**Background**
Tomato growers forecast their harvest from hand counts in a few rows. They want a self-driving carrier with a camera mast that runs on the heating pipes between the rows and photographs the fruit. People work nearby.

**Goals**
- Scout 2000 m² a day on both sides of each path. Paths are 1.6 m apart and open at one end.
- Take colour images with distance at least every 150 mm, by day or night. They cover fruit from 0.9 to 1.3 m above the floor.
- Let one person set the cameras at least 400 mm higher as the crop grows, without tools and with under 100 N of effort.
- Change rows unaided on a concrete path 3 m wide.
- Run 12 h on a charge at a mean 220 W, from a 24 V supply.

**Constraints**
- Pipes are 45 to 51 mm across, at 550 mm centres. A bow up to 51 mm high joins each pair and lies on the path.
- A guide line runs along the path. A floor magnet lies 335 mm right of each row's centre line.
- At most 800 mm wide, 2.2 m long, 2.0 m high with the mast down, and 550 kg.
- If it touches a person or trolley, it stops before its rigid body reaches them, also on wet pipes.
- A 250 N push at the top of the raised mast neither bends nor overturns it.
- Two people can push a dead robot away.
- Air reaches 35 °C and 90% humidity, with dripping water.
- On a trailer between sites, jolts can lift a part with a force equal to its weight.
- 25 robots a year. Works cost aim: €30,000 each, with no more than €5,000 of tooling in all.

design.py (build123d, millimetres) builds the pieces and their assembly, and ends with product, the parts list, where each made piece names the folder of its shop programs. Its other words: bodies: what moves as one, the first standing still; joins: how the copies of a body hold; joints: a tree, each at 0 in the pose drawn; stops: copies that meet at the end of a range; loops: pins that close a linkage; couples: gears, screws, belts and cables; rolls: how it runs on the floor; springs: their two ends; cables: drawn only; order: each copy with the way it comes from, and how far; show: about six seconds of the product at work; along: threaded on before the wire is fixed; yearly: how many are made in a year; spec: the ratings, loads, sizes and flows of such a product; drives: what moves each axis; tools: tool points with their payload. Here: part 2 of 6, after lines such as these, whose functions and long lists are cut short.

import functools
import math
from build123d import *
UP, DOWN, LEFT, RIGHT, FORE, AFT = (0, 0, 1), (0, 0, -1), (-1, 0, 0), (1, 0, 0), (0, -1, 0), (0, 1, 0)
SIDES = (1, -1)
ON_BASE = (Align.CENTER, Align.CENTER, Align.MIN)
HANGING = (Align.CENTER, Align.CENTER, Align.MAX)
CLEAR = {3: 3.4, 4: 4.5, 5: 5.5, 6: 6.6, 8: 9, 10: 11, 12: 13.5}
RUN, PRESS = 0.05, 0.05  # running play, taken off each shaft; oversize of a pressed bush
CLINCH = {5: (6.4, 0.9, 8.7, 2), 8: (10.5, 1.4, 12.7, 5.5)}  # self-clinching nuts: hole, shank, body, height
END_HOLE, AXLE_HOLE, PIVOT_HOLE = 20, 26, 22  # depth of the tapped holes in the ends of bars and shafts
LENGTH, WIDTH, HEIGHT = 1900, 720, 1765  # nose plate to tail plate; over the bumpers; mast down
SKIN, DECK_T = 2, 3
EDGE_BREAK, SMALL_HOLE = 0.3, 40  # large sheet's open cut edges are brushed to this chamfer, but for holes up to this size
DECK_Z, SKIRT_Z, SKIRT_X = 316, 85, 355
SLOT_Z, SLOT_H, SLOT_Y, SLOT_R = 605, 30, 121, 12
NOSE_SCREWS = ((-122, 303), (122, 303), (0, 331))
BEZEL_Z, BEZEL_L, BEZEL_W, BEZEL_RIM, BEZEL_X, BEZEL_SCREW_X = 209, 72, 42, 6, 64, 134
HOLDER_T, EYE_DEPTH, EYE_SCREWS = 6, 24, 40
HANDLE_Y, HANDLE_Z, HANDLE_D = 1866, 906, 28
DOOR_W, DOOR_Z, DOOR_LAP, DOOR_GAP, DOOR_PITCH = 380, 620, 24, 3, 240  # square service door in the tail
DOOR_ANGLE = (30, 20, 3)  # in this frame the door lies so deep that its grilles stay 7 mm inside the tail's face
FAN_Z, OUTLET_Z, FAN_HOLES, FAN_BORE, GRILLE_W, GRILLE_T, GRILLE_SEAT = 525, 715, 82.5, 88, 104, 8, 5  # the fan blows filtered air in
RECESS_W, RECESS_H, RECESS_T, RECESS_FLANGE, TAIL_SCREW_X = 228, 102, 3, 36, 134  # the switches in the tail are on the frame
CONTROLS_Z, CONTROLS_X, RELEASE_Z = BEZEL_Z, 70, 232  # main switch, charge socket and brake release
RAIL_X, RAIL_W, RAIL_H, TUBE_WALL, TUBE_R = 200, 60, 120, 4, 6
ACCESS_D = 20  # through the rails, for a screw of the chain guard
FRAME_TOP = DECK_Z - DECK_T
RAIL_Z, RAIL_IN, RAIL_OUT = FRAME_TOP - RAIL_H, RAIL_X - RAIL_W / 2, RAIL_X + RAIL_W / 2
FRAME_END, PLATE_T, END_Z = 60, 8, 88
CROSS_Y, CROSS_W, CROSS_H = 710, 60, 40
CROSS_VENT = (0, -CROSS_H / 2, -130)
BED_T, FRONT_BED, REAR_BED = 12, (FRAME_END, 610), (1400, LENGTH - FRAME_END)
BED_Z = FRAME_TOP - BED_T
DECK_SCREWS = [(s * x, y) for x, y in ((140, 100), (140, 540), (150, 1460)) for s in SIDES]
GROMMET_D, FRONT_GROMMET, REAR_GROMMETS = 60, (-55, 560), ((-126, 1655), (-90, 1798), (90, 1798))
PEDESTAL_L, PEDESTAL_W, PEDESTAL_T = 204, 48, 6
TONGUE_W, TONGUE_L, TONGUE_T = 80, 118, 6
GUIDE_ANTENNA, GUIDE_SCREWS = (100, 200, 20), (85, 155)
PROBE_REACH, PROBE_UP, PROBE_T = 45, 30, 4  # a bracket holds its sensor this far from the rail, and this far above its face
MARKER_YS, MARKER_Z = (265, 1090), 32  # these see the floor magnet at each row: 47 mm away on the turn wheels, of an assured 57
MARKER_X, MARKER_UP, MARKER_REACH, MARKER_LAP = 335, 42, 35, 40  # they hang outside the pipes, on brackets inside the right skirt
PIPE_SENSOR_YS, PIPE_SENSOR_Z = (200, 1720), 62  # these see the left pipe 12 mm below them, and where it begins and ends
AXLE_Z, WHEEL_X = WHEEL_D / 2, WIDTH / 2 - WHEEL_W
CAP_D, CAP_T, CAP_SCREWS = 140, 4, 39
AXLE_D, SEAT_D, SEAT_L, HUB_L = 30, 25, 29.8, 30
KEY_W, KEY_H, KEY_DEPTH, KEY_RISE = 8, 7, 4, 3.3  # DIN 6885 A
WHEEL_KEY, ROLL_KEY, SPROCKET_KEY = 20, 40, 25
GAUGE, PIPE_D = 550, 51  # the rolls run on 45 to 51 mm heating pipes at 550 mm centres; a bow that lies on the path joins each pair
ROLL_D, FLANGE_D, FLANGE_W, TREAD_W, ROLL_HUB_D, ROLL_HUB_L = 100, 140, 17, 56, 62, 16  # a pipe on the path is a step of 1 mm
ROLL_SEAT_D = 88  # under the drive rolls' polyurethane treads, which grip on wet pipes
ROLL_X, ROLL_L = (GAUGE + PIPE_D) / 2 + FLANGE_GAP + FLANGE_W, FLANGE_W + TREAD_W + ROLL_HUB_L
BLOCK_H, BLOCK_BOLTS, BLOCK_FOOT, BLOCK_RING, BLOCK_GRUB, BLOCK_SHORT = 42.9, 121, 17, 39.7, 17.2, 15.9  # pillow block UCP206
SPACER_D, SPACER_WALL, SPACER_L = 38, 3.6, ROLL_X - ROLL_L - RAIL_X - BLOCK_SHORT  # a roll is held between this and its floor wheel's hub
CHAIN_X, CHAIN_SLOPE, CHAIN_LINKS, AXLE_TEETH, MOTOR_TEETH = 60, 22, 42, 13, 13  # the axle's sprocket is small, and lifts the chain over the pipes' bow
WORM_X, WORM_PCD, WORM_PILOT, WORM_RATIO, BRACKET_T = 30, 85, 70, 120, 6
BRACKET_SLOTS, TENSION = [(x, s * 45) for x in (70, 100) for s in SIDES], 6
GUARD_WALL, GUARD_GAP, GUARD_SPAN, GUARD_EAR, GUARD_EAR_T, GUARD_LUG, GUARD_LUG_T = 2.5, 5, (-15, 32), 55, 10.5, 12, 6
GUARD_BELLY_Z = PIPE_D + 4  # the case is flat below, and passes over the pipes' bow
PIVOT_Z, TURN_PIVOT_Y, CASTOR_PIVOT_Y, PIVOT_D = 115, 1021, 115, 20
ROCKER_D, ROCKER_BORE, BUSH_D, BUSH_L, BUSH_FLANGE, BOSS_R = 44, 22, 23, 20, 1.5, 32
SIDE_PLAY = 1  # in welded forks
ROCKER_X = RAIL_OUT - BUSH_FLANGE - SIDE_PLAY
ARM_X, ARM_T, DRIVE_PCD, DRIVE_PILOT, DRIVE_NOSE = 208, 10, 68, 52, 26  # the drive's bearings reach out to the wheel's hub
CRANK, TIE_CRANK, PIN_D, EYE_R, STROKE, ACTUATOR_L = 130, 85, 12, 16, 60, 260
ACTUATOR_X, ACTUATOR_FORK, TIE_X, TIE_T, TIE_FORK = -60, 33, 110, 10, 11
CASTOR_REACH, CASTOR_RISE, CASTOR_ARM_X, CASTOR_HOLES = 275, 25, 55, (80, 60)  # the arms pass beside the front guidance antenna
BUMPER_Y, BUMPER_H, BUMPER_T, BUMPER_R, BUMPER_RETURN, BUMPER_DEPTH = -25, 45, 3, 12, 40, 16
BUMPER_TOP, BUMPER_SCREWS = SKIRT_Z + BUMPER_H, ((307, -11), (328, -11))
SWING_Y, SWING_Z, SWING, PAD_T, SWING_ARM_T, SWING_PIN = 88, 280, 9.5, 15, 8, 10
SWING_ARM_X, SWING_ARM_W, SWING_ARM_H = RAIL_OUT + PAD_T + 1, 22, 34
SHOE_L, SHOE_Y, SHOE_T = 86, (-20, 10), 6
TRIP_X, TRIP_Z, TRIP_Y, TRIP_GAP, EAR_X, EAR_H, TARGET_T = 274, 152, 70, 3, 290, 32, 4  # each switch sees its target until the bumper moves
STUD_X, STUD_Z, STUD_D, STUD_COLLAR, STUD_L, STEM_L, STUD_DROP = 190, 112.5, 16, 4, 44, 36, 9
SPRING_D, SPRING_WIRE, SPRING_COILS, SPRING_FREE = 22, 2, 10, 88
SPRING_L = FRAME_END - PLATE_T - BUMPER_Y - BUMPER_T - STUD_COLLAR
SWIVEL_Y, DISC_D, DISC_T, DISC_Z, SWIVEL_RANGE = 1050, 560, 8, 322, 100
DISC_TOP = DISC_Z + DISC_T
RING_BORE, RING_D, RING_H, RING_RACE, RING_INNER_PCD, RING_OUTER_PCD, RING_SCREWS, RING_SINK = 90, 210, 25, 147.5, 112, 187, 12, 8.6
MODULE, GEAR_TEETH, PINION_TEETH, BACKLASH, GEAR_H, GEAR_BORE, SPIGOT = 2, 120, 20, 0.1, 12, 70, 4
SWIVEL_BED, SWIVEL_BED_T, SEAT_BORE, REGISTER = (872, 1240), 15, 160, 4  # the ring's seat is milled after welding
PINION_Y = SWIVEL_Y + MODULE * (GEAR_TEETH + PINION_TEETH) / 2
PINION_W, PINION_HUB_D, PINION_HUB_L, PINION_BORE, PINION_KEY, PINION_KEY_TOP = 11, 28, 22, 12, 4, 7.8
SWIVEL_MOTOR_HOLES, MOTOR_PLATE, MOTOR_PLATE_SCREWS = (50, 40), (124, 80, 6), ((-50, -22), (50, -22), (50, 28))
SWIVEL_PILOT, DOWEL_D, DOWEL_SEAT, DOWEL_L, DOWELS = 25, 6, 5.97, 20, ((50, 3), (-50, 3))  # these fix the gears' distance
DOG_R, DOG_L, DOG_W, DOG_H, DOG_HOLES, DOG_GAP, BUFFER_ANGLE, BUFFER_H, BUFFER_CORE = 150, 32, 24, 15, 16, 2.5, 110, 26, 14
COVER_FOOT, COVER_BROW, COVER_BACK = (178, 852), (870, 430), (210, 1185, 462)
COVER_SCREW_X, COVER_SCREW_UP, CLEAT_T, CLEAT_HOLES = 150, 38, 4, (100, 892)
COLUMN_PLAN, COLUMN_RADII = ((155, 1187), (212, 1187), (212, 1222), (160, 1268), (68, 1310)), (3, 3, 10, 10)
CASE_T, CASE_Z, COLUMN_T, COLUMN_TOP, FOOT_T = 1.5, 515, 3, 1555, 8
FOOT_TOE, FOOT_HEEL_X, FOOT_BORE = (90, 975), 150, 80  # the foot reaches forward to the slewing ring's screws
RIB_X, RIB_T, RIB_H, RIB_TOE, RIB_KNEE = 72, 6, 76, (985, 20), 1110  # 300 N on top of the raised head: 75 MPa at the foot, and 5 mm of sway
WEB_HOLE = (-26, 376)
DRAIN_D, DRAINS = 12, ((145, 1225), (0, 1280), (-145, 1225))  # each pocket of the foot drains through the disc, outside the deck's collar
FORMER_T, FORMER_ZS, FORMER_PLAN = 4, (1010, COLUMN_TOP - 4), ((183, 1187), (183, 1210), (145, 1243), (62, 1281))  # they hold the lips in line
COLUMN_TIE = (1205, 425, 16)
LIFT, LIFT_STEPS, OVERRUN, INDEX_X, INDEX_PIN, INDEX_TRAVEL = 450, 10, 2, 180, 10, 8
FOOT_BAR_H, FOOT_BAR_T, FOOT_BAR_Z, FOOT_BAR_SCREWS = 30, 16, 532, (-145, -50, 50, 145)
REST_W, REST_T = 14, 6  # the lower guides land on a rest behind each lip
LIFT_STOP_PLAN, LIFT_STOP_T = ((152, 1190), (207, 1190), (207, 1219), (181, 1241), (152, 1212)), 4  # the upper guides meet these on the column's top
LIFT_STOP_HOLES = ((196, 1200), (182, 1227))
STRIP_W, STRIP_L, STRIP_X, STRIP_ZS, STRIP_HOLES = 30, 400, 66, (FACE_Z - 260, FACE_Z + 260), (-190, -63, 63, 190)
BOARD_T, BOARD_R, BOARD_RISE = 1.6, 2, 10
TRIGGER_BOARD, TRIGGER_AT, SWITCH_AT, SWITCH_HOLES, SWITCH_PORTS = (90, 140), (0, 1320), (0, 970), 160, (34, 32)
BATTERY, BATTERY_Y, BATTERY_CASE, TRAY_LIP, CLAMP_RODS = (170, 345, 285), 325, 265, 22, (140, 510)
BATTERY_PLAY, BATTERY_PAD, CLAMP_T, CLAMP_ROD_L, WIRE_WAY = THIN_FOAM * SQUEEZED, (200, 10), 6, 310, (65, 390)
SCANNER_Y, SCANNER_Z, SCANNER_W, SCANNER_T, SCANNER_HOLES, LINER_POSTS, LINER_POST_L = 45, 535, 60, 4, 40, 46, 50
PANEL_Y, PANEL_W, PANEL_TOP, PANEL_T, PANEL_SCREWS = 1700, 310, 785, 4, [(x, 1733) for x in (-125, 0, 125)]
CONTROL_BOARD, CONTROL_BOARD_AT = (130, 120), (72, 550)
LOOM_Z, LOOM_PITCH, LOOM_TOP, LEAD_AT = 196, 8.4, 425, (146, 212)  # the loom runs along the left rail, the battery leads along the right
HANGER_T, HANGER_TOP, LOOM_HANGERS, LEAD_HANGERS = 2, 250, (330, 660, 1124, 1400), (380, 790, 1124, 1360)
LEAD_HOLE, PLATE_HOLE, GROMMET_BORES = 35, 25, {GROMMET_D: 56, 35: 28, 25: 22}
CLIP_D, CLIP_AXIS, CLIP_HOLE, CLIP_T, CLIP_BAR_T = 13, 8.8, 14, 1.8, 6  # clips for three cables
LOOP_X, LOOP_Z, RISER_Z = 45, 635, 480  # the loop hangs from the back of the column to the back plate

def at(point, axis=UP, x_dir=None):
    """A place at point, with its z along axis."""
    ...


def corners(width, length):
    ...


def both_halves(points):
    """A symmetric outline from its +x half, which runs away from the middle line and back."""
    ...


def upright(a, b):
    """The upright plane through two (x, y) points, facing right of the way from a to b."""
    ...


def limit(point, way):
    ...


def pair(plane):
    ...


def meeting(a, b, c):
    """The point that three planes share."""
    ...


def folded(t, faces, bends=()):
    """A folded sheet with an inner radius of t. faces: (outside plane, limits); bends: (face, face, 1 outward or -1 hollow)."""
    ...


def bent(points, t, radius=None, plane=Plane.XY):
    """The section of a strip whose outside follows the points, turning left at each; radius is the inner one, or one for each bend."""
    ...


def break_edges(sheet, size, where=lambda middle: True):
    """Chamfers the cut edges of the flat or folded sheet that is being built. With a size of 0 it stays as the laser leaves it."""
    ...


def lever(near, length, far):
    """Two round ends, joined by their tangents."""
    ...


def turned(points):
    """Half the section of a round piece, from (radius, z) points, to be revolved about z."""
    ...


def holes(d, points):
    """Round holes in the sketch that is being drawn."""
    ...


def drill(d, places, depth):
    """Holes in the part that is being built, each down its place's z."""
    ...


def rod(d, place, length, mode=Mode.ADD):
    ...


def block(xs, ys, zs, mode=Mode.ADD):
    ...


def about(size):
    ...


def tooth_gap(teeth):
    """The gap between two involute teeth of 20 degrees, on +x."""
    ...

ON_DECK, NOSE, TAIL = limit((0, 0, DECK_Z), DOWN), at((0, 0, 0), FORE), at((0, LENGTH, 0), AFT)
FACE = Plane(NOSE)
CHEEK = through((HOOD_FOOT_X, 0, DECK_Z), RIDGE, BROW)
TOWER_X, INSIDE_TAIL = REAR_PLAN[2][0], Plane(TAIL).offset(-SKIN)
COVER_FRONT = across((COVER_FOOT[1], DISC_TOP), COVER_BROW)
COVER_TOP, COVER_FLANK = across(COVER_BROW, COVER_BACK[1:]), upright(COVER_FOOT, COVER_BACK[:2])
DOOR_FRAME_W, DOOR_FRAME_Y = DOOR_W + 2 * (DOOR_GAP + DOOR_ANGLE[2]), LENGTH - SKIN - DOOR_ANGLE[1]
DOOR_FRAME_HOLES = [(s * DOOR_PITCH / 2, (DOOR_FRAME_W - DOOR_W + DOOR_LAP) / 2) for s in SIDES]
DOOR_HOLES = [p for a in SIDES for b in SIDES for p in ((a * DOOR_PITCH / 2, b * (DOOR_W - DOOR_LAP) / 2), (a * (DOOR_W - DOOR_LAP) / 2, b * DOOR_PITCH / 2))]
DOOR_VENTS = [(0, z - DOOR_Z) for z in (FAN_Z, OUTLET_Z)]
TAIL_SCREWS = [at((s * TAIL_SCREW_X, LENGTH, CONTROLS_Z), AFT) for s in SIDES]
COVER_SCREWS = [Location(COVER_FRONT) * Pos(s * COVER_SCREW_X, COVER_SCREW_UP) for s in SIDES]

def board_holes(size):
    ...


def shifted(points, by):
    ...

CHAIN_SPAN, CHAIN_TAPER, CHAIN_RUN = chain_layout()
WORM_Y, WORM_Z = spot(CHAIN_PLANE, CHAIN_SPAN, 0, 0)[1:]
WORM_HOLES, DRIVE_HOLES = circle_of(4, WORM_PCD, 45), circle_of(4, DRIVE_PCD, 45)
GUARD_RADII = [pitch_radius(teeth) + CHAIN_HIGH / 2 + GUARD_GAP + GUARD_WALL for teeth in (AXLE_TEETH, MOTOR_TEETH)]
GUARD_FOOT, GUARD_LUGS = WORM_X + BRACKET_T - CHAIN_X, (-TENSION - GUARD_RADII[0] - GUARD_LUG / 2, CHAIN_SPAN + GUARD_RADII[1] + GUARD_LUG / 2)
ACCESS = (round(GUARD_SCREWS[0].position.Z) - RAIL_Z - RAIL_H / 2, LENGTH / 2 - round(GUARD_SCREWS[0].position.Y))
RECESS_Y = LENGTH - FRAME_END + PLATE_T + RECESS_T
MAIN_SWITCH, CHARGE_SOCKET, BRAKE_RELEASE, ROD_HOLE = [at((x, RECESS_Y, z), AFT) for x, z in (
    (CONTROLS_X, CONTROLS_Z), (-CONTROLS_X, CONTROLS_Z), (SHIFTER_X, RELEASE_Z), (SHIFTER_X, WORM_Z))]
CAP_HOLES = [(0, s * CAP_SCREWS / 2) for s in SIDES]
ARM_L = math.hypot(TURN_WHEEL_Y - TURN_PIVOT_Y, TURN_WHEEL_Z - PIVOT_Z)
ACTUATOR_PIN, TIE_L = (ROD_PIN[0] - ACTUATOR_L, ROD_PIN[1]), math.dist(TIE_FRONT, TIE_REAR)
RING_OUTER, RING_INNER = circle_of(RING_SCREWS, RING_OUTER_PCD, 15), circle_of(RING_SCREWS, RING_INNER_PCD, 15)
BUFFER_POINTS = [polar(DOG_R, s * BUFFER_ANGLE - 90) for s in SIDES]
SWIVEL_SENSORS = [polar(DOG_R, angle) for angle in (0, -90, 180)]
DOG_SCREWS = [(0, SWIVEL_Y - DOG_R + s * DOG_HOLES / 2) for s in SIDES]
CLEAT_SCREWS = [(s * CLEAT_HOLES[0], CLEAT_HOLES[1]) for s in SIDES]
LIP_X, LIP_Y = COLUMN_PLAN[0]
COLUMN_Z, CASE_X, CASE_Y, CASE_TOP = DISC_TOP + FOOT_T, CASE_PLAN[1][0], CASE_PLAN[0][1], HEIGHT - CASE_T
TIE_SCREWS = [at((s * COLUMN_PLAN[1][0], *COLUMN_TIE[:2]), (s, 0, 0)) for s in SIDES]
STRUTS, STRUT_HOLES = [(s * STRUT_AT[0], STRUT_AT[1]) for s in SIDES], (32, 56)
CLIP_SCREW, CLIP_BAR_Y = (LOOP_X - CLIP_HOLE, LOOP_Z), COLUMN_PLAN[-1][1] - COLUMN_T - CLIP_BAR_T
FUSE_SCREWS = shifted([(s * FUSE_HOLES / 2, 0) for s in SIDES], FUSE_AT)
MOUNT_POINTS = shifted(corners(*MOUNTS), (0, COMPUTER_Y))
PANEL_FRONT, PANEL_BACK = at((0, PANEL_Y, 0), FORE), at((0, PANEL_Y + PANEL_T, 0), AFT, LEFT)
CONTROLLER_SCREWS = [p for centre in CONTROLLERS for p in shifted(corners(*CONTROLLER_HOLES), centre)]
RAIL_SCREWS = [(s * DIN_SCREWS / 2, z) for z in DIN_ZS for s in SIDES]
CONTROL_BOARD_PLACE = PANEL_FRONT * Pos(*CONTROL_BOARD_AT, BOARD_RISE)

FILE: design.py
def make_door_frame():  # a mitred angle along x; y points to the door's middle and z to the tail plate
    width, depth, wall = DOOR_ANGLE
    with BuildPart() as bar:
        with BuildSketch():
            Trapezoid(DOOR_FRAME_W, width, 45, align=(Align.CENTER, Align.MIN))
        extrude(amount=depth)
        block(about(DOOR_FRAME_W), (wall, width), (wall, depth), Mode.SUBTRACT)
        drill(CLINCH[5][0], [(*p, wall) for p in DOOR_FRAME_HOLES], wall)
    return bar.part


def make_service_door(edge=EDGE_BREAK):
    with BuildPart() as door:
        with BuildSketch():
            RectangleRounded(DOOR_W, DOOR_W, 4)
            holes(CLEAR[5], DOOR_HOLES)
            holes(FAN_BORE, DOOR_VENTS)
            holes(CLEAR[4], [p for vent in DOOR_VENTS for p in shifted(corners(FAN_HOLES, FAN_HOLES), vent)])
        extrude(amount=SKIN)
        break_edges(door, edge)
    return door.part


def make_handle():
    half = TOWER_X - SKIN
    with BuildPart() as handle:
        Cylinder(HANDLE_D / 2, 2 * half)
        drill(6, [at((0, 0, s * half), (0, 0, s)) for s in SIDES], END_HOLE)
    return handle.part


def make_sensor_holder():
    """Three bezels that show through the nose, on one flange; z points out of the nose."""
    places = [Pos(x, 0) * Rot(0, 0, turn) for x, turn in ((-BEZEL_X, 0), (0, 90), (BEZEL_X, 0))]
    with BuildPart() as holder:
        with BuildSketch(Plane.XY.offset(-SKIN)):
            RectangleRounded(2 * BEZEL_SCREW_X + 28, BEZEL_W + 12, 10)
            RectangleRounded(BEZEL_W + 12, BEZEL_L + 12, 6)
            holes(CLEAR[8], [(s * BEZEL_SCREW_X, 0) for s in SIDES])
        extrude(amount=-HOLDER_T)
        with BuildSketch(Plane.XY.offset(2)):
            with Locations(*places):
                RectangleRounded(BEZEL_L, BEZEL_W, 2.5)
        extrude(amount=-EYE_DEPTH - 6)
        with BuildSketch(Plane.XY.offset(2)):
            with Locations(*places):
                RectangleRounded(BEZEL_L - 2 * BEZEL_RIM, BEZEL_W - 2 * BEZEL_RIM, 1.5)
        extrude(amount=-EYE_DEPTH - 2, mode=Mode.SUBTRACT)
        drill(CLEAR[3], [p * Pos(s * EYE_SCREWS / 2, 0, -EYE_DEPTH) for p in places for s in SIDES], 4)
        drill(12, [p * Pos(0, 0, -EYE_DEPTH) for p in places], 4)
    return holder.part


def make_scanner_bracket():
    low, half = NOSE_SCREWS[0][1] - 13, NOSE_SCREWS[1][0] + 11
    with BuildPart() as bracket:
        extrude(bent([(SCANNER_Y + 42, SCANNER_Z), (SKIN, SCANNER_Z), (SKIN, low)], SCANNER_T, plane=Plane.YZ), half, both=True)
        with BuildSketch(Plane.XZ):
            Polygon(*both_halves([(half, low), (half, low + 55), (60, SCANNER_Z - 60), (60, SCANNER_Z)]), align=None)
        extrude(amount=-100, mode=Mode.INTERSECT)
        drill(CLINCH[8][0], [NOSE * Pos(*p, -SKIN) for p in NOSE_SCREWS], SCANNER_T)
        drill(CLEAR[4], [(s * SCANNER_HOLES / 2, SCANNER_Y, SCANNER_Z) for s in SIDES], SCANNER_T)
        drill(4, [(s * LINER_POSTS, SCANNER_Y, SCANNER_Z) for s in SIDES], SCANNER_T)
    return bracket.part


def make_slot_liner():
    """The bright floor and back of the scanner's slot."""
    walls, floor = pair(CHEEK.offset(-6)), limit((0, 0, SCANNER_Z + LINER_POST_L), DOWN)
    plan = [upright(*[tuple(meeting(walls[0], floor, limit((0, y, 0), AFT)))[:2] for y in (0, SLOT_Y)])]
    back = (limit((0, SLOT_Y + 7, 0), AFT), [limit((0, 0, SLOT_Z + 22), UP), *pair(limit((160, 0, 0), RIGHT))])
    with BuildPart() as liner:
        add(folded(SKIN, [(floor, [FACE.offset(-5), *pair(plan[0])]), back], [(0, 1, 1)]))
        with BuildSketch(Plane.XY.offset(SCANNER_Z + LINER_POST_L)):
            with Locations((0, SCANNER_Y)):
                RectangleRounded(SCANNER_W + 2, SCANNER_W + 2, 3)
            with Locations(*[(s * LINER_POSTS, SCANNER_Y) for s in SIDES]):
                Circle(CLEAR[4] / 2)
        extrude(amount=SKIN, mode=Mode.SUBTRACT)
    return liner.part


def make_battery_tray():
    x, y, top = BATTERY[0] + BATTERY_PLAY + SKIN, BATTERY[1] / 2 + BATTERY_PLAY + SKIN, limit((0, 0, TRAY_LIP), UP)
    sides = [(limit((s * x, 0, 0), (s, 0, 0)), [top, limit((0, 105, 0), AFT), limit((0, -105, 0), FORE)]) for s in SIDES]
    ends = [(limit((0, s * y, 0), (0, s, 0)), [top, *pair(limit((140, 0, 0), RIGHT))]) for s in SIDES]
    with BuildPart() as tray:
        add(folded(SKIN, [(limit((0, 0, 0), DOWN), []), *sides, *ends], [(0, k, 1) for k in range(1, 5)]))
    return tray.part


def make_battery_clamp(edge=EDGE_BREAK):
    with BuildPart() as clamp:
        with BuildSketch():
            RectangleRounded(50, CLAMP_RODS[1] - CLAMP_RODS[0] + 20, 6)
            holes(CLEAR[8], [(0, y - BATTERY_Y) for y in CLAMP_RODS])
        extrude(amount=CLAMP_T)
        break_edges(clamp, edge)
    return clamp.part


def make_control_panel():
    top, low = limit((0, 0, PANEL_TOP), UP), limit((0, 0, FRAME_TOP + 40), DOWN)
    web, foot = limit((0, PANEL_Y, 0), FORE), limit((0, 0, FRAME_TOP), DOWN)
    wings = [(wing, [top, low, limit((0, PANEL_Y + 28, 0), AFT)]) for wing in pair(limit((PANEL_W / 2, 0, 0), RIGHT))]
    with BuildPart() as panel:
        add(folded(PANEL_T, [(web, [top]), (foot, [limit((0, PANEL_Y + 48, 0), AFT), *pair(limit((PANEL_W / 2 - 14, 0, 0), RIGHT))]), *wings],
                   [(0, k, 1) for k in (1, 2, 3)]))
        drill(CLEAR[8], [(*p, FRAME_TOP + PANEL_T) for p in PANEL_SCREWS], PANEL_T)
        drill(4, [PANEL_FRONT * Pos(*p) for p in (*CONTROLLER_SCREWS, *RAIL_SCREWS)], PANEL_T)
        drill(3, [CONTROL_BOARD_PLACE * Pos(*p, -BOARD_RISE) for p in board_holes(CONTROL_BOARD)], PANEL_T)
        drill(PLATE_HOLE, [PANEL_FRONT * Pos(s * WIRE_WAY[0], WIRE_WAY[1]) for s in SIDES], PANEL_T)
    return panel.part


def bare_board(size, points):
    with BuildPart() as board:
        with BuildSketch():
            RectangleRounded(*size, BOARD_R)
            holes(3.2, points)
        extrude(amount=BOARD_T)
    return board.part


def make_control_board():
    return bare_board(CONTROL_BOARD, board_holes(CONTROL_BOARD))


def make_trigger_board():
    return bare_board(TRIGGER_BOARD, board_holes(TRIGGER_BOARD))


def make_flash_strip():
    return bare_board((STRIP_W, STRIP_L), [(0, y) for y in STRIP_HOLES])


# ---------------------------------------------------------------- frame

def box_tube(w, h, length):
    with BuildPart() as tube:
        with BuildSketch():
            RectangleRounded(w, h, TUBE_R)
            RectangleRounded(w - 2 * TUBE_WALL, h - 2 * TUBE_WALL, TUBE_R - TUBE_WALL, mode=Mode.SUBTRACT)
        extrude(amount=length / 2, both=True)
    return tube.part


def make_side_rail():
    with BuildPart() as rail:
        add(box_tube(RAIL_W, RAIL_H, LENGTH - 2 * FRAME_END))
        drill(ACCESS_D, [at((RAIL_W / 2, *ACCESS), RIGHT)], RAIL_W)
    return rail.part


def make_cross_tube():
    with BuildPart() as tube:
        add(box_tube(CROSS_W, CROSS_H, 2 * RAIL_IN))
        drill(6, [at(CROSS_VENT, FORE)], TUBE_WALL)  # vent
    return tube.part


def make_end_plate(edge=EDGE_BREAK):
    with BuildPart() as plate:
        with BuildSketch():
            with Locations((0, (END_Z + FRAME_TOP) / 2)):
                RectangleRounded(2 * RAIL_OUT, FRAME_TOP - END_Z, TUBE_R)
            with Locations((0, TRIP_Z)):  # the ears carry the bumper's switches and stop its arms
                RectangleRounded(2 * EAR_X, EAR_H, TUBE_R)
            with Locations((0, BEZEL_Z)):
                RectangleRounded(220, 90, 20, mode=Mode.SUBTRACT)
            with Locations(*[(s * STUD_X, STUD_Z - STUD_DROP / 2) for s in SIDES]):
                SlotCenterToCenter(STUD_DROP, 10, 90, mode=Mode.SUBTRACT)
            holes(12.5, [(s * TRIP_X, TRIP_Z) for s in SIDES])
            holes(20, [(s * RAIL_X, RAIL_Z + 20) for s in SIDES])  # the rails drain here
        extrude(amount=PLATE_T)
        break_edges(plate, edge)
    return plate.part


def make_switch_plate():
    x, crown, tail = RECESS_W / 2, RECESS_Y - RECESS_T, LENGTH - SKIN
    ends = [limit((0, 0, CONTROLS_Z + s * RECESS_H / 2), (0, 0, s)) for s in SIDES]
    legs = [(leg, ends) for leg in pair(limit((x, 0, 0), RIGHT))]
    flanges = [(limit((0, tail - RECESS_T, 0), FORE), [*ends, edge]) for edge in pair(limit((x + RECESS_FLANGE, 0, 0), RIGHT))]
    with BuildPart() as plate:
        add(folded(RECESS_T, [(limit((0, crown, 0), FORE), ends), *legs, *flanges], [(0, 1, 1), (0, 2, 1), (1, 3, -1), (2, 4, -1)]))
        for d, places in ((22.3, [MAIN_SWITCH, BRAKE_RELEASE]), (36.3, [CHARGE_SOCKET]), (10, [ROD_HOLE])):
            drill(d, places, RECESS_T)
        drill(CLEAR[8], TAIL_SCREWS, SKIN + RECESS_T)
    return plate.part


def bed(span):
    with Locations((0, sum(span) / 2)):
        Rectangle(2 * RAIL_IN, span[1] - span[0])


def make_front_bed():
    with BuildPart() as plate:
        with BuildSketch():
            bed(FRONT_BED)
            holes(8, [*DECK_SCREWS[:4], *[(0, y) for y in CLAMP_RODS]])
            holes(5, FUSE_SCREWS)
            holes(GROMMET_D, [FRONT_GROMMET])
        extrude(amount=BED_T)
    return plate.part


def make_rear_bed():
    with BuildPart() as plate:
        with BuildSketch():
            bed(REAR_BED)
            holes(8, [*DECK_SCREWS[4:], *PANEL_SCREWS, *[(x, WORM_Y + y) for x, y in BRACKET_SLOTS]])
            holes(6, MOUNT_POINTS)
            holes(GROMMET_D, REAR_GROMMETS)
        extrude(amount=BED_T)
    return plate.part


def swivel_bed_blank():
    with BuildPart() as plate:
        with BuildSketch():
            bed([y - SWIVEL_Y for y in SWIVEL_BED])
            Circle(SEAT_BORE / 2, mode=Mode.SUBTRACT)
            holes(8, BUFFER_POINTS)
            holes(12.5, SWIVEL_SENSORS)
            with Locations((0, PINION_Y - SWIVEL_Y)):
                RectangleRounded(66, 56, 6, mode=Mode.SUBTRACT)  # the pinion comes out through here
                holes(6, MOTOR_PLATE_SCREWS)
        extrude(amount=SWIVEL_BED_T)
    return plate.part


DOWEL_HOLES, REGISTER_D, REGISTER_LEAD = shifted(DOWELS, (0, PINION_Y - SWIVEL_Y)), RING_D + RUN, 0.5


def make_swivel_bed():
    r, top = REGISTER_D / 2, SWIVEL_BED_T
    with BuildPart() as plate:
        add(swivel_bed_blank())
        revolve(turned([(0, top - REGISTER), (r, top - REGISTER), (r, top - REGISTER_LEAD), (r + REGISTER_LEAD, top), (0, top)]), Axis.Z, mode=Mode.SUBTRACT)
        drill(8, [(*p, top) for p in RING_OUTER], top)
        drill(DOWEL_SEAT, [(*p, top) for p in DOWEL_HOLES], top)
    return plate.part


def make_axle_pedestal():
    high = RAIL_Z - AXLE_Z - BLOCK_H
    with BuildPart() as pedestal:
        extrude(bent([(-PEDESTAL_L / 2, high), (-PEDESTAL_L / 2, 0), (PEDESTAL_L / 2, 0), (PEDESTAL_L / 2, high)], PEDESTAL_T, 8, Plane.XZ), PEDESTAL_W / 2, both=True)
        drill(CLEAR[12], [(s * BLOCK_BOLTS / 2, 0, PEDESTAL_T) for s in SIDES], PEDESTAL_T)
    return pedestal.part


def make_rocker_hanger():
    with BuildPart() as hanger:
        with BuildSketch() as outline:
            Polygon(*both_halves([(28, 0), (45, RAIL_Z - PIVOT_Z), (45, RAIL_Z - PIVOT_Z + 45)]), align=None)
            fillet(outline.vertices().group_by(Axis.Y)[-1], 8)
            Circle(28)
            Circle(PIVOT_D / 2, mode=Mode.SUBTRACT)
        extrude(amount=PLATE_T)
    return hanger.part


def make_bumper_pad():
    with BuildPart() as pad:
        with BuildSketch():
            RectangleRounded(48, 48, 6)
            Circle(4, mode=Mode.SUBTRACT)
        extrude(amount=PAD_T)
    return pad.part


def make_actuator_lug():
    y, z = CROSS_Y - ACTUATOR_PIN[0], FRAME_TOP - CROSS_H - ACTUATOR_PIN[1]
    with BuildPart() as lug:
        with BuildSketch():
            Polygon((y - 24, z), (y - 24, z - 14), polar(EYE_R, 240), (0, 0), (EYE_R, 0), (y + 24, z), align=None)
            Circle(EYE_R)
            Circle(PIN_D / 2, mode=Mode.SUBTRACT)
        extrude(amount=PLATE_T)
    return lug.part


def make_antenna_tongue():
    with BuildPart() as tongue:
        with BuildSketch():
            with Locations((0, FRAME_END - PLATE_T + TONGUE_L / 2)):
                RectangleRounded(TONGUE_W, TONGUE_L, 4)
            holes(5, [(0, y) for y in GUIDE_SCREWS])
        extrude(amount=TONGUE_T)
    return tongue.part


def make_probe_bracket():
    """The sensor's face lies at the origin, and the rail toward -x."""
    with BuildPart() as bracket:
        extrude(bent([(-PROBE_REACH, RAIL_Z + 75 - PIPE_SENSOR_Z), (-PROBE_REACH, PROBE_UP), (27, PROBE_UP)], PROBE_T, plane=Plane.XZ), 24, both=True)
        drill(30.5, [(0, 0, PROBE_UP + PROBE_T)], PROBE_T)
    return bracket.part


def make_marker_bracket():
    """The sensor's face lies at the origin. The leg lies on the skirt's inner face, ahead of the sensor's nuts."""
    r = SKIRT_X - MARKER_X
    wall, top = r - DECK_T, SKIRT_Z + MARKER_LAP - MARKER_Z
    with BuildPart() as bracket:
        extrude(bent([(-r, MARKER_UP), (wall, MARKER_UP), (wall, top)], PROBE_T, plane=Plane.XZ.offset(MARKER_REACH)), MARKER_LAP, FORE)
        with BuildSketch(Plane.XY.offset(MARKER_UP)):
            Circle(r)
            with Locations((-r, 0)):
                Rectangle(r + wall - 2 * PROBE_T, MARKER_REACH, align=(Align.MIN, Align.MAX))
            holes(30.5, [(0, 0)])
        extrude(amount=PROBE_T)
    return bracket.part


def cable_hanger(hole, x, z):
    """It stands out from the inner face of a rail."""
    r = hole / 2 + 6
    with BuildPart() as hanger:
        with BuildSketch() as outline:
            Polygon((RAIL_IN, z - r), (RAIL_IN, HANGER_TOP), (x - r, HANGER_TOP), (x - r, z - r), align=None)
            fillet(outline.vertices().group_by(Axis.X)[0], r - 2)
            holes(hole, [(x, z)])
        extrude(amount=HANGER_T)
    return hanger.part


def make_loom_hanger():
    return cable_hanger(GROMMET_D, -REAR_GROMMETS[0][0], LOOM_Z)


def make_lead_hanger():
    return cable_hanger(LEAD_HOLE, *LEAD_AT)


# ---------------------------------------------------------------- axles and travel drive

def keyway(length, z, diameter):
    with BuildSketch(Plane.YZ.offset(diameter / 2 - KEY_DEPTH)) as slot:
        with Locations((0, z)):
            SlotOverall(length, KEY_W, 90)
    extrude(slot.sketch, KEY_DEPTH, mode=Mode.SUBTRACT)


def keyed_bore(d):
    Cylinder(d / 2, 400, mode=Mode.SUBTRACT)
    block((0, d / 2 + KEY_RISE), about(KEY_W), about(400), Mode.SUBTRACT)


AXLE_END = WHEEL_X + SEAT_L
AXLE_KEYS = [(WHEEL_KEY, s * (WHEEL_X + 14), SEAT_D) for s in SIDES] + [(ROLL_KEY, s * GAUGE / 2, AXLE_D) for s in SIDES] + [(SPROCKET_KEY, CHAIN_X + 10, AXLE_D)]
AXLE_PROFILE = [(0, AXLE_END), ((SEAT_D - RUN) / 2 - 1, AXLE_END), ((SEAT_D - RUN) / 2, AXLE_END - 1), ((SEAT_D - RUN) / 2, WHEEL_X), ((AXLE_D - RUN) / 2 - 0.5, WHEEL_X),
                ((AXLE_D - RUN) / 2, WHEEL_X - 0.5)]


def make_axle():
    with BuildPart() as axle:
        revolve(turned([*AXLE_PROFILE, *[(r, -z) for r, z in reversed(AXLE_PROFILE)]]), Axis.Z)
        for length, z, diameter in AXLE_KEYS:
            keyway(length, z, diameter)
        drill(10, [at((0, 0, s * AXLE_END), (0, 0, s)) for s in SIDES], AXLE_HOLE)
    return axle.part


ROLL_PROFILE = [(ROLL_HUB_D / 2 - 1, ROLL_L), (ROLL_HUB_D / 2, ROLL_L - 1), (ROLL_HUB_D / 2, FLANGE_W + TREAD_W), (ROLL_D / 2 - 2, FLANGE_W + TREAD_W),
                (ROLL_D / 2, FLANGE_W + TREAD_W - 2),
                (ROLL_D / 2, FLANGE_W + 2), (ROLL_D / 2 + 2, FLANGE_W), (FLANGE_D / 2, FLANGE_W - 6), (FLANGE_D / 2, 1), (FLANGE_D / 2 - 1, 0)]
DRIVE_ROLL_PROFILE = [*ROLL_PROFILE[:3], (ROLL_SEAT_D / 2 - 1, FLANGE_W + TREAD_W), (ROLL_SEAT_D / 2, FLANGE_W + TREAD_W - 1), (ROLL_SEAT_D / 2, FLANGE_W),
                      *ROLL_PROFILE[6:]]
ROLL_GRUB = at((0, ROLL_HUB_D / 2, ROLL_L - ROLL_HUB_L / 2), AFT)


def rail_roll(profile):
    with BuildPart() as roll:
        revolve(turned([*profile, (AXLE_D / 2 + 1, 0), (AXLE_D / 2, 1), (AXLE_D / 2, ROLL_L - 1), (AXLE_D / 2 + 1, ROLL_L)]), Axis.Z)
        block((0, AXLE_D / 2 + KEY_RISE), about(KEY_W), (0, ROLL_L), Mode.SUBTRACT)
        drill(8, [ROLL_GRUB], ROLL_HUB_D / 2)
    return roll.part


def make_flanged_roll():
    return rail_roll(ROLL_PROFILE)


def make_drive_roll():
    return rail_roll(DRIVE_ROLL_PROFILE)


def make_roll_spacer():
    with BuildPart() as spacer:
        Cylinder(SPACER_D / 2, SPACER_L, align=ON_BASE)
        drill(SPACER_D - 2 * SPACER_WALL, [(0, 0, SPACER_L)], SPACER_L)
    return spacer.part


def make_hub_cap():  # holds the wheel on its axle; two screws keep it from turning
    with BuildPart() as cap:
        with BuildSketch():
            Circle(CAP_D / 2)
            holes(CLEAR[10], [(0, 0)])
            holes(CLEAR[5], CAP_HOLES)
        extrude(amount=CAP_T)
    return cap.part


def make_drive_bracket():
    top = BED_Z - WORM_Z
    with BuildPart() as bracket:
        extrude(bent([(top, 88), (top, 0), (-58, 0)][::-1], BRACKET_T, 8, Plane.YZ), 62, both=True)
        drill(WORM_PILOT + 0.4, [(0, 0, BRACKET_T)], BRACKET_T)
        drill(CLEAR[8], [(*p, BRACKET_T) for p in WORM_HOLES], BRACKET_T)
        with BuildSketch(Plane.XZ.offset(-top)):  # the slots set the chain's tension
            with Locations(*[(y, x - WORM_X) for x, y in BRACKET_SLOTS]):
                SlotCenterToCenter(2 * TENSION, CLEAR[8])
        extrude(amount=BRACKET_T, mode=Mode.SUBTRACT)
        drill(5, [(*polar(s * GUARD_EAR, 90 + CHAIN_SLOPE), BRACKET_T) for s in SIDES], BRACKET_T)
    return bracket.part


def chain_guard(side):
    """One half of the chain's case, split along the line of the shafts; it moves with the motor when the chain is tightened."""
    (big, small), (low, high) = GUARD_RADII, GUARD_SPAN
    with BuildPart() as guard:
        for wall, mode in ((0, Mode.ADD), (GUARD_WALL, Mode.SUBTRACT)):
            with BuildSketch(Plane.XY.offset(low + wall)):
                with Locations((-TENSION, 0)):
                    add(lever(big - wall, CHAIN_SPAN + TENSION, small - wall))
                with Locations(Rot(0, 0, -CHAIN_SLOPE) * Pos(0, GUARD_BELLY_Z + wall - AXLE_Z)):
                    Rectangle(2 * big, big, align=(Align.CENTER, Align.MAX), mode=Mode.SUBTRACT)
            extrude(amount=high - low - 2 * wall, mode=mode)
        for x in GUARD_LUGS:
            block([x + dx for dx in about(GUARD_LUG + 2)], about(2 * GUARD_LUG_T), about(GUARD_LUG))
        drill(CLEAR[5], [at((x, GUARD_LUG_T, 0), AFT) for x in GUARD_LUGS], 2 * GUARD_LUG_T)
        drill(AXLE_D + 2 * TENSION + 2, [(0, 0, high)], high - low)
        drill(SEAT_D + 5, [(CHAIN_SPAN, 0, 0)], -low)
        with BuildSketch(Plane.XY.offset(GUARD_FOOT)):
            with Locations((CHAIN_SPAN, side * (GUARD_EAR - 6))):
                SlotCenterToCenter(12, GUARD_LUG, 90)
            holes(CLEAR[5], [(CHAIN_SPAN, side * GUARD_EAR)])
        extrude(amount=GUARD_EAR_T)
        split(bisect_by=Plane.ZX, keep=Keep.TOP if side > 0 else Keep.BOTTOM)
    return guard.part


def make_upper_chain_guard():
    return chain_guard(1)


def make_lower_chain_guard():
    return chain_guard(-1)


# ---------------------------------------------------------------- rockers

ROCKER_ENDS = [at((0, 0, s * ROCKER_X), (0, 0, s)) for s in SIDES]


def make_rocker_tube():
    with BuildPart() as tube:
        Cylinder(ROCKER_D / 2, 2 * ROCKER_X)
        Cylinder(ROCKER_BORE / 2, 2 * ROCKER_X, mode=Mode.SUBTRACT)
        with Locations(*ROCKER_ENDS):
            CounterSinkHole(BUSH_D / 2, BUSH_D / 2 + 0.6, BUSH_L + 4, 90)
    return tube.part


PIVOT_END = RAIL_OUT + PLATE_T + 0.1
PIVOT_PROFILE = [(0, PIVOT_END), ((PIVOT_D - RUN) / 2 - 1, PIVOT_END), ((PIVOT_D - RUN) / 2, PIVOT_END - 1)]

def make_pivot_shaft():
    with BuildPart() as shaft:
        revolve(turned([*PIVOT_PROFILE, *[(r, -z) for r, z in reversed(PIVOT_PROFILE)]]), Axis.Z)
        drill(8, [at((0, 0, s * PIVOT_END), (0, 0, s)) for s in SIDES], PIVOT_HOLE)
    return shaft.part


def make_wheel_arm():
    with BuildPart() as arm:
        with BuildSketch():
            add(lever(BOSS_R + 2, ARM_L, 50))
            Circle(ROCKER_D / 2 + 0.15, mode=Mode.SUBTRACT)
            with Locations((ARM_L, 0)):
                Circle(DRIVE_PILOT / 2 + 0.15, mode=Mode.SUBTRACT)
                holes(CLEAR[6], DRIVE_HOLES)
        extrude(amount=ARM_T)
    return arm.part


def crank(length):
    with BuildPart() as plate:
        with BuildSketch():
            add(lever(BOSS_R, length, EYE_R))
            Circle(ROCKER_D / 2 + 0.15, mode=Mode.SUBTRACT)
            holes(PIN_D, [(length, 0)])
        extrude(amount=PLATE_T)
    return plate.part


def make_long_crank():
    return crank(CRANK)


def make_short_crank():
    return crank(TIE_CRANK)


def make_castor_arm(edge=EDGE_BREAK):
    seat, near, far = CASTOR_RISE + PLATE_T, CASTOR_REACH - 62, CASTOR_REACH + 50
    with BuildPart() as arm:
        with BuildSketch():
            Polygon(polar(BOSS_R, -72), (near, seat), (far, seat), (far, seat + 15), (near, seat + 40), polar(BOSS_R, 102), align=None)
            Circle(BOSS_R)
            Circle(ROCKER_D / 2 + 0.15, mode=Mode.SUBTRACT)
        extrude(amount=PLATE_T)
        break_edges(arm, edge)
    return arm.part


def make_castor_seat():
    with BuildPart() as seat:
        with BuildSketch():
            RectangleRounded(116, 2 * (CASTOR_ARM_X + PLATE_T + 8), 8)
            holes(CLEAR[8], corners(*CASTOR_HOLES))
        extrude(amount=PLATE_T)
    return seat.part


def make_tie_bar(edge=EDGE_BREAK):
    with BuildPart() as bar:
        with BuildSketch():
            with Locations((TIE_L / 2, 0)):
                SlotCenterToCenter(TIE_L, 2 * EYE_R + 2)
            holes(PIN_D + 2, [(0, 0), (TIE_L, 0)])
        extrude(amount=TIE_T / 2, both=True)
        break_edges(bar, edge)
    return bar.part


def pin_profile(fork):
    """A headed pin through a fork, with the groove of a DIN 6799 clip of size 9."""
    r, grip = (PIN_D - RUN) / 2, fork + 2 * PLATE_T + SIDE_PLAY
    return [(0, 4), (8.5, 4), (9, 3.5), (9, 0), (r, 0), (r, 0.5 - grip), (r - 0.5, -grip), (4.5, -grip), (4.5, -grip - 1.15), (r, -grip - 1.15), (r, -grip - 3.5),
            (r - 1, -grip - 4.5), (0, -grip - 4.5)]


def make_actuator_pin():
    with BuildPart() as pin:
        revolve(turned(pin_profile(ACTUATOR_FORK)), Axis.Z)
    return pin.part


def make_tie_pin():
    with BuildPart() as pin:
        revolve(turned(pin_profile(TIE_FORK)), Axis.Z)
    return pin.part


# ---------------------------------------------------------------- bumpers

def make_bumper_bar(edge=EDGE_BREAK):
    plan = both_halves([(WIDTH / 2, BUMPER_RETURN), (WIDTH / 2, BUMPER_Y)])[::-1]
    with BuildPart() as bar:
        extrude(bent(plan, BUMPER_T, BUMPER_R - BUMPER_T), BUMPER_H, UP)
        break_edges(bar, edge)
    return bar.part


def make_bumper_plate(edge=EDGE_BREAK):
    x = WIDTH / 2 - BUMPER_T
    with BuildPart() as plate:
        with BuildSketch() as outline:
            Polygon(*both_halves([(x, BUMPER_Y + BUMPER_T), (x, BUMPER_RETURN), (x - 35, BUMPER_RETURN), (x - 60, BUMPER_DEPTH)]), align=None)
            fillet(outline.vertices().group_by(Axis.Y)[0], BUMPER_R - BUMPER_T + 0.5)
            holes(CLEAR[6], [(s * hole, y) for hole, y in BUMPER_SCREWS for s in SIDES])
        extrude(amount=BUMPER_T)
        break_edges(plate, edge)
    return plate.part


def make_bumper_arm():  # it rests against the back of the end plate's ear, and reaches forward under it into the bumper
    top, toe, front, back = BUMPER_TOP - BUMPER_T, SHOE_Y[0], FRAME_END, FRAME_END + SWING_ARM_W
    low = top - SWING_ARM_H
    with BuildPart() as arm:
        with BuildSketch() as outline:
            Polygon(*shifted([(front, TRIP_Z + EAR_H), (front, top), (toe, top), (toe, low), (back, low), (back, top)], (-SWING_Y, -SWING_Z)),
                    polar(EYE_R, -8), polar(EYE_R, 173), align=None)
            fillet(outline.vertices().filter_by_position(Axis.X, front - SWING_Y, 0).filter_by_position(Axis.Y, low - SWING_Z, top - SWING_Z).sort_by(Axis.X)[0], 6)
            Circle(EYE_R)
            Circle(SWING_PIN / 2 + 0.1, mode=Mode.SUBTRACT)
        extrude(amount=SWING_ARM_T)
    return arm.part


def make_bumper_shoe():  # the bumper is screwed to it
    with BuildPart() as shoe:
        with BuildSketch() as outline:
            with Locations((SHOE_L / 2, sum(SHOE_Y) / 2)):
                Rectangle(SHOE_L, SHOE_Y[1] - SHOE_Y[0])
            fillet(outline.vertices().group_by(Axis.X)[-1], 5)
            holes(6, shifted(BUMPER_SCREWS, (-SWING_ARM_X - SWING_ARM_T, 0)))
        extrude(amount=SHOE_T / 2, both=True)
    return shoe.part


def make_switch_target():
    with BuildPart() as target:
        with BuildSketch() as outline:
            Rectangle(EAR_X - SWING_ARM_X - SWING_ARM_T, EAR_H, align=(Align.MIN, Align.CENTER))
            fillet(outline.vertices().group_by(Axis.X)[-1], 5)
        extrude(amount=TARGET_T)
    return target.part


STUD_PROFILE = [(0, STUD_L + STEM_L), (3, STUD_L + STEM_L), (4, STUD_L + STEM_L - 1), (4, STUD_L), (STUD_D / 2 - 0.5, STUD_L), (STUD_D / 2, STUD_L - 0.5),
                (STUD_D / 2, STUD_COLLAR), (13, STUD_COLLAR), (13, 0), (0, 0)]


def make_bumper_stud():  # guides a spring, and its shoulder ends the bumper's travel
    with BuildPart() as stud:
        revolve(turned(STUD_PROFILE), Axis.Z)
    return stud.part


def make_bumper_spring():
    with BuildPart() as spring:
        rod(SPRING_D, (0, 0, 0), SPRING_L)
        rod(SPRING_D - 2 * SPRING_WIRE, (0, 0, 0), SPRING_L, Mode.SUBTRACT)
    return spring.part


# ---------------------------------------------------------------- swivel

GEAR_R, SPIGOT_R, GEAR_SEAT_R = MODULE * (GEAR_TEETH + 2) / 2, (RING_BORE - RUN) / 2, RING_RACE / 2 - 6
GEAR_PROFILE = [(SPIGOT_R - 1, -SPIGOT), (SPIGOT_R, 1 - SPIGOT), (SPIGOT_R, 0), (GEAR_SEAT_R, 0), (GEAR_SEAT_R, 1.5), (GEAR_R, 1.5), (GEAR_R, GEAR_H),
                (SPIGOT_R, GEAR_H), (SPIGOT_R, GEAR_H + SPIGOT - 1), (SPIGOT_R - 1, GEAR_H + SPIGOT)]
PINION_R = MODULE * (PINION_TEETH + 2) / 2
PINION_PROFILE = [(PINION_HUB_D / 2 - 1, -PINION_HUB_L), (PINION_HUB_D / 2, 1 - PINION_HUB_L), (PINION_HUB_D / 2, 0), (PINION_R, 0), (PINION_R, PINION_W)]
PINION_GRUB = at((PINION_HUB_D / 2, 0, -PINION_HUB_L / 2), RIGHT)


def make_swivel_gear():
    low, high, r = -SPIGOT, GEAR_H + SPIGOT, GEAR_BORE / 2
    with BuildPart() as gear:
        revolve(turned([*GEAR_PROFILE, (r + 2, high), (r, high - 2), (r, low + 2), (r + 2, low)]), Axis.Z)
        with BuildSketch():
            with PolarLocations(0, GEAR_TEETH, 180 / GEAR_TEETH):
                add(tooth_gap(GEAR_TEETH))
        extrude(amount=GEAR_H, mode=Mode.SUBTRACT)
        drill(CLEAR[8], [(*p, GEAR_H) for p in RING_INNER], GEAR_H)
    return gear.part


def make_swivel_pinion():
    r = PINION_BORE / 2
    with BuildPart() as pinion:
        revolve(turned([*PINION_PROFILE, (r, PINION_W), (r, 0.5 - PINION_HUB_L), (r + 0.5, -PINION_HUB_L)]), Axis.Z)
        with BuildSketch():
            with PolarLocations(0, PINION_TEETH, 180 / PINION_TEETH):
                add(tooth_gap(PINION_TEETH))
        extrude(amount=PINION_W, mode=Mode.SUBTRACT)
        block((0, PINION_KEY_TOP), about(PINION_KEY), (-PINION_HUB_L, PINION_W), Mode.SUBTRACT)
        drill(5, [PINION_GRUB], PINION_HUB_D / 2)
    return pinion.part


def make_motor_plate():  # comes off from below with the swivel motor, on two dowels
    with BuildPart() as plate:
        with BuildSketch():
            RectangleRounded(*MOTOR_PLATE[:2], 8)
            Circle(SWIVEL_PILOT / 2, mode=Mode.SUBTRACT)
            holes(CLEAR[5], corners(*SWIVEL_MOTOR_HOLES))
            holes(CLEAR[6], MOTOR_PLATE_SCREWS)
            holes(DOWEL_D + RUN, DOWELS[:1])
            with Locations(DOWELS[1]):
                SlotCenterToCenter(2, DOWEL_D + 0.2, mode=Mode.SUBTRACT)
        extrude(amount=MOTOR_PLATE[2])
    return plate.part


def make_swivel_disc(edge=EDGE_BREAK):
    local = lambda points: [(x, y - SWIVEL_Y) for x, y in points]
    with BuildPart() as disc:
        with BuildSketch():
            Circle(DISC_D / 2)
            Circle(RING_BORE / 2 + 0.25, mode=Mode.SUBTRACT)
            holes(CLEAR[8], RING_INNER)
            holes(CLEAR[5], local(DOG_SCREWS))
            holes(CLEAR[8], local(STRUTS))
            holes(DRAIN_D + 2, local(DRAINS))
            holes(6, local(CLEAT_SCREWS))
        extrude(amount=DISC_T)
        break_edges(disc, edge)
    return disc.part


def make_swivel_dog():
    with BuildPart() as dog:
        Box(DOG_W, DOG_L, DOG_H, align=HANGING)
        drill(5, [(0, s * DOG_HOLES / 2, 0) for s in SIDES], DOG_H)
    return dog.part


def make_swivel_cover(edge=EDGE_BREAK):
    on_disc, rear = limit((0, 0, DISC_TOP), DOWN), limit(COVER_BACK, AFT)
    flanks = [(flank, [on_disc, rear, COVER_FRONT.offset(-2 * SKIN - 0.5)]) for flank in pair(COVER_FLANK)]
    front = (COVER_FRONT, [on_disc, *pair(COVER_FLANK.offset(-1))])
    with BuildPart() as cover:
        add(folded(SKIN, [(COVER_TOP, [rear]), front, *flanks], [(0, k, 1) for k in (1, 2, 3)]))
        drill(CLEAR[8], COVER_SCREWS, SKIN)
        break_edges(cover, edge, lambda p: p.Y < COVER_BROW[0] - SKIN and p.Z < COVER_BROW[1] - 10 or p.Z < DISC_TOP + SKIN)  # front and foot
    return cover.part


def make_cover_cleat():
    inside, ends = COVER_FRONT.offset(-SKIN), pair(limit((COVER_SCREW_X + 15, 0, 0), RIGHT))
    foot = (limit((0, 0, DISC_TOP), DOWN), [limit((0, CLEAT_HOLES[1] + 12, 0), AFT), *ends])
    with BuildPart() as cleat:
        add(folded(CLEAT_T, [foot, (inside, [limit((0, 0, DISC_TOP + COVER_SCREW_UP + 14), UP), *ends])], [(0, 1, 1)]))
        drill(CLINCH[8][0], [place * Pos(0, 0, -SKIN) for place in COVER_SCREWS], CLEAT_T)
        drill(CLEAR[6], [(*p, DISC_TOP + CLEAT_T) for p in CLEAT_SCREWS], CLEAT_T)
        block(about(60), (CLEAT_HOLES[1] - 10, CLEAT_HOLES[1] + 20), (DISC_TOP, DISC_TOP + CLEAT_T), Mode.SUBTRACT)  # clears the dog's screws
    return cleat.part


# ---------------------------------------------------------------- mast

def mast_half(plan, t, radius, zs, screws, side, edge, corner=None):
    """One side of a folded section; the two are welded up the middle of the back, and the seam is dressed."""
    with BuildPart() as half:
        extrude(bent([*plan, (0, plan[-1][1])], t, radius, Plane.XY.offset(zs[0])), zs[1] - zs[0], UP)
        drill(CLEAR[6], screws[:1], t)
        if corner:
            with BuildSketch(Plane.XZ.offset(-plan[0][1])):
                Polygon(*corner, (corner[0][0], zs[1]), align=None)
            extrude(amount=-t, mode=Mode.SUBTRACT)
        break_edges(half, edge, lambda p: p.X > t)  # but for the seam
        if side < 0:
            mirror(about=Plane.YZ, mode=Mode.REPLACE)
    return half.part


def make_column_right(edge=EDGE_BREAK):
    return mast_half(COLUMN_PLAN, COLUMN_T, COLUMN_RADII, (COLUMN_Z, COLUMN_TOP), TIE_SCREWS, 1, edge)


def make_column_left(edge=EDGE_BREAK):
    with BuildPart() as column:
        add(mast_half(COLUMN_PLAN, COLUMN_T, COLUMN_RADII, (COLUMN_Z, COLUMN_TOP), TIE_SCREWS, -1, edge))
        with BuildSketch(Plane.XZ.offset(-LIP_Y)):  # height holes
            with Locations((-INDEX_X, FOOT_BAR_Z + LIFT / 2)), GridLocations(0, LIFT / (LIFT_STEPS - 1), 1, LIFT_STEPS):
                SlotCenterToCenter(3, INDEX_PIN + 0.3)
        extrude(amount=-COLUMN_T, mode=Mode.SUBTRACT)
    return column.part


def make_mast_foot(edge=EDGE_BREAK):
    plan = [(x + 4, y + (4 if k else -1)) for k, (x, y) in enumerate(COLUMN_PLAN[1:])]
    with BuildPart() as foot:
        with BuildSketch() as outline:
            Polygon(*both_halves([FOOT_TOE, (FOOT_HEEL_X, plan[0][1]), *plan]), align=None)
            fillet(outline.vertices(), 4)
            holes(FOOT_BORE, [(0, SWIVEL_Y)])
            holes(CLEAR[8], shifted(RING_INNER, (0, SWIVEL_Y)))
            holes(8, STRUTS)
            holes(DRAIN_D, DRAINS)
        extrude(amount=FOOT_T)
        break_edges(foot, edge)
    return foot.part


def make_foot_rib():
    wall = meeting(upright(*COLUMN_PLAN[-2:]).offset(-COLUMN_T), limit((RIB_X + RIB_T, 0, 0), RIGHT), Plane.XY).Y
    with BuildPart() as rib:
        with BuildSketch():
            Polygon((RIB_TOE[0], 0), (wall, 0), (wall, RIB_H), (RIB_KNEE, RIB_H), RIB_TOE, align=None)
            with Locations((LIP_Y + RIB_T / 2, RIB_H)):
                Rectangle(RIB_T + 0.3, RIB_H, mode=Mode.SUBTRACT)
        extrude(amount=RIB_T)
    return rib.part


def make_foot_web():  # closes the column between its lips, and is halved over the ribs
    with BuildPart() as web:
        with BuildSketch():
            with Locations((0, COLUMN_Z + RIB_H / 2)):
                Rectangle(2 * LIP_X, RIB_H)
            with Locations(*[(s * (RIB_X + RIB_T / 2), COLUMN_Z) for s in SIDES]):
                Rectangle(RIB_T + 0.3, RIB_H, mode=Mode.SUBTRACT)
            holes(LEAD_HOLE, [WEB_HOLE])
        extrude(amount=-RIB_T)
    return web.part


def make_column_former():
    with BuildPart() as former:
        with BuildSketch() as outline:
            Polygon(*both_halves(COLUMN_PLAN[1:]), align=None)
            offset(amount=-COLUMN_T, kind=Kind.INTERSECTION)
            fillet(outline.vertices().sort_by(Axis.Y)[:4], COLUMN_RADII[0] + 1)
            fillet(outline.vertices().sort_by(Axis.Y)[-4:], COLUMN_RADII[-1] + 1)
            Polygon(*both_halves(FORMER_PLAN), align=None, mode=Mode.SUBTRACT)
            holes(5, both_halves(LIFT_STOP_HOLES))
        extrude(amount=FORMER_T)
    return former.part


def make_guide_rest():  # welded into the corner behind a lip
    wall, lip = COLUMN_PLAN[1][0] - COLUMN_T, LIP_Y + COLUMN_T
    with BuildPart() as rest:
        with BuildSketch() as outline:
            Polygon((LIP_X, lip), (wall, lip), (wall, lip + 2 * REST_W), (LIP_X, lip + REST_W), align=None)
            chamfer(outline.vertices().group_by(Axis.X)[-1].sort_by(Axis.Y)[0], COLUMN_T + 1)
        extrude(amount=REST_T / 2, both=True)
    return rest.part


def make_lift_stop():  # screwed on once the head is on the column
    with BuildPart() as stop:
        with BuildSketch() as outline:
            Polygon(*LIFT_STOP_PLAN, align=None)
            fillet(outline.vertices(), 3)
            holes(CLEAR[5], LIFT_STOP_HOLES)
        extrude(amount=LIFT_STOP_T / 2, both=True)
    return stop.part


def make_column_tie():
    half = COLUMN_PLAN[1][0] - COLUMN_T
    with BuildPart() as tie:
        Cylinder(COLUMN_TIE[2] / 2, 2 * half)
        drill(6, [at((0, 0, s * half), (0, 0, s)) for s in SIDES], END_HOLE)
    return tie.part


def make_clip_bar():  # welded across the seam inside the column
    with BuildPart() as bar:
        with BuildSketch():
            RectangleRounded(2 * LOOP_X + 10, 20, 3)
            holes(5, [(s * CLIP_SCREW[0], 0) for s in SIDES])
        extrude(amount=-CLIP_BAR_T)
    return bar.part
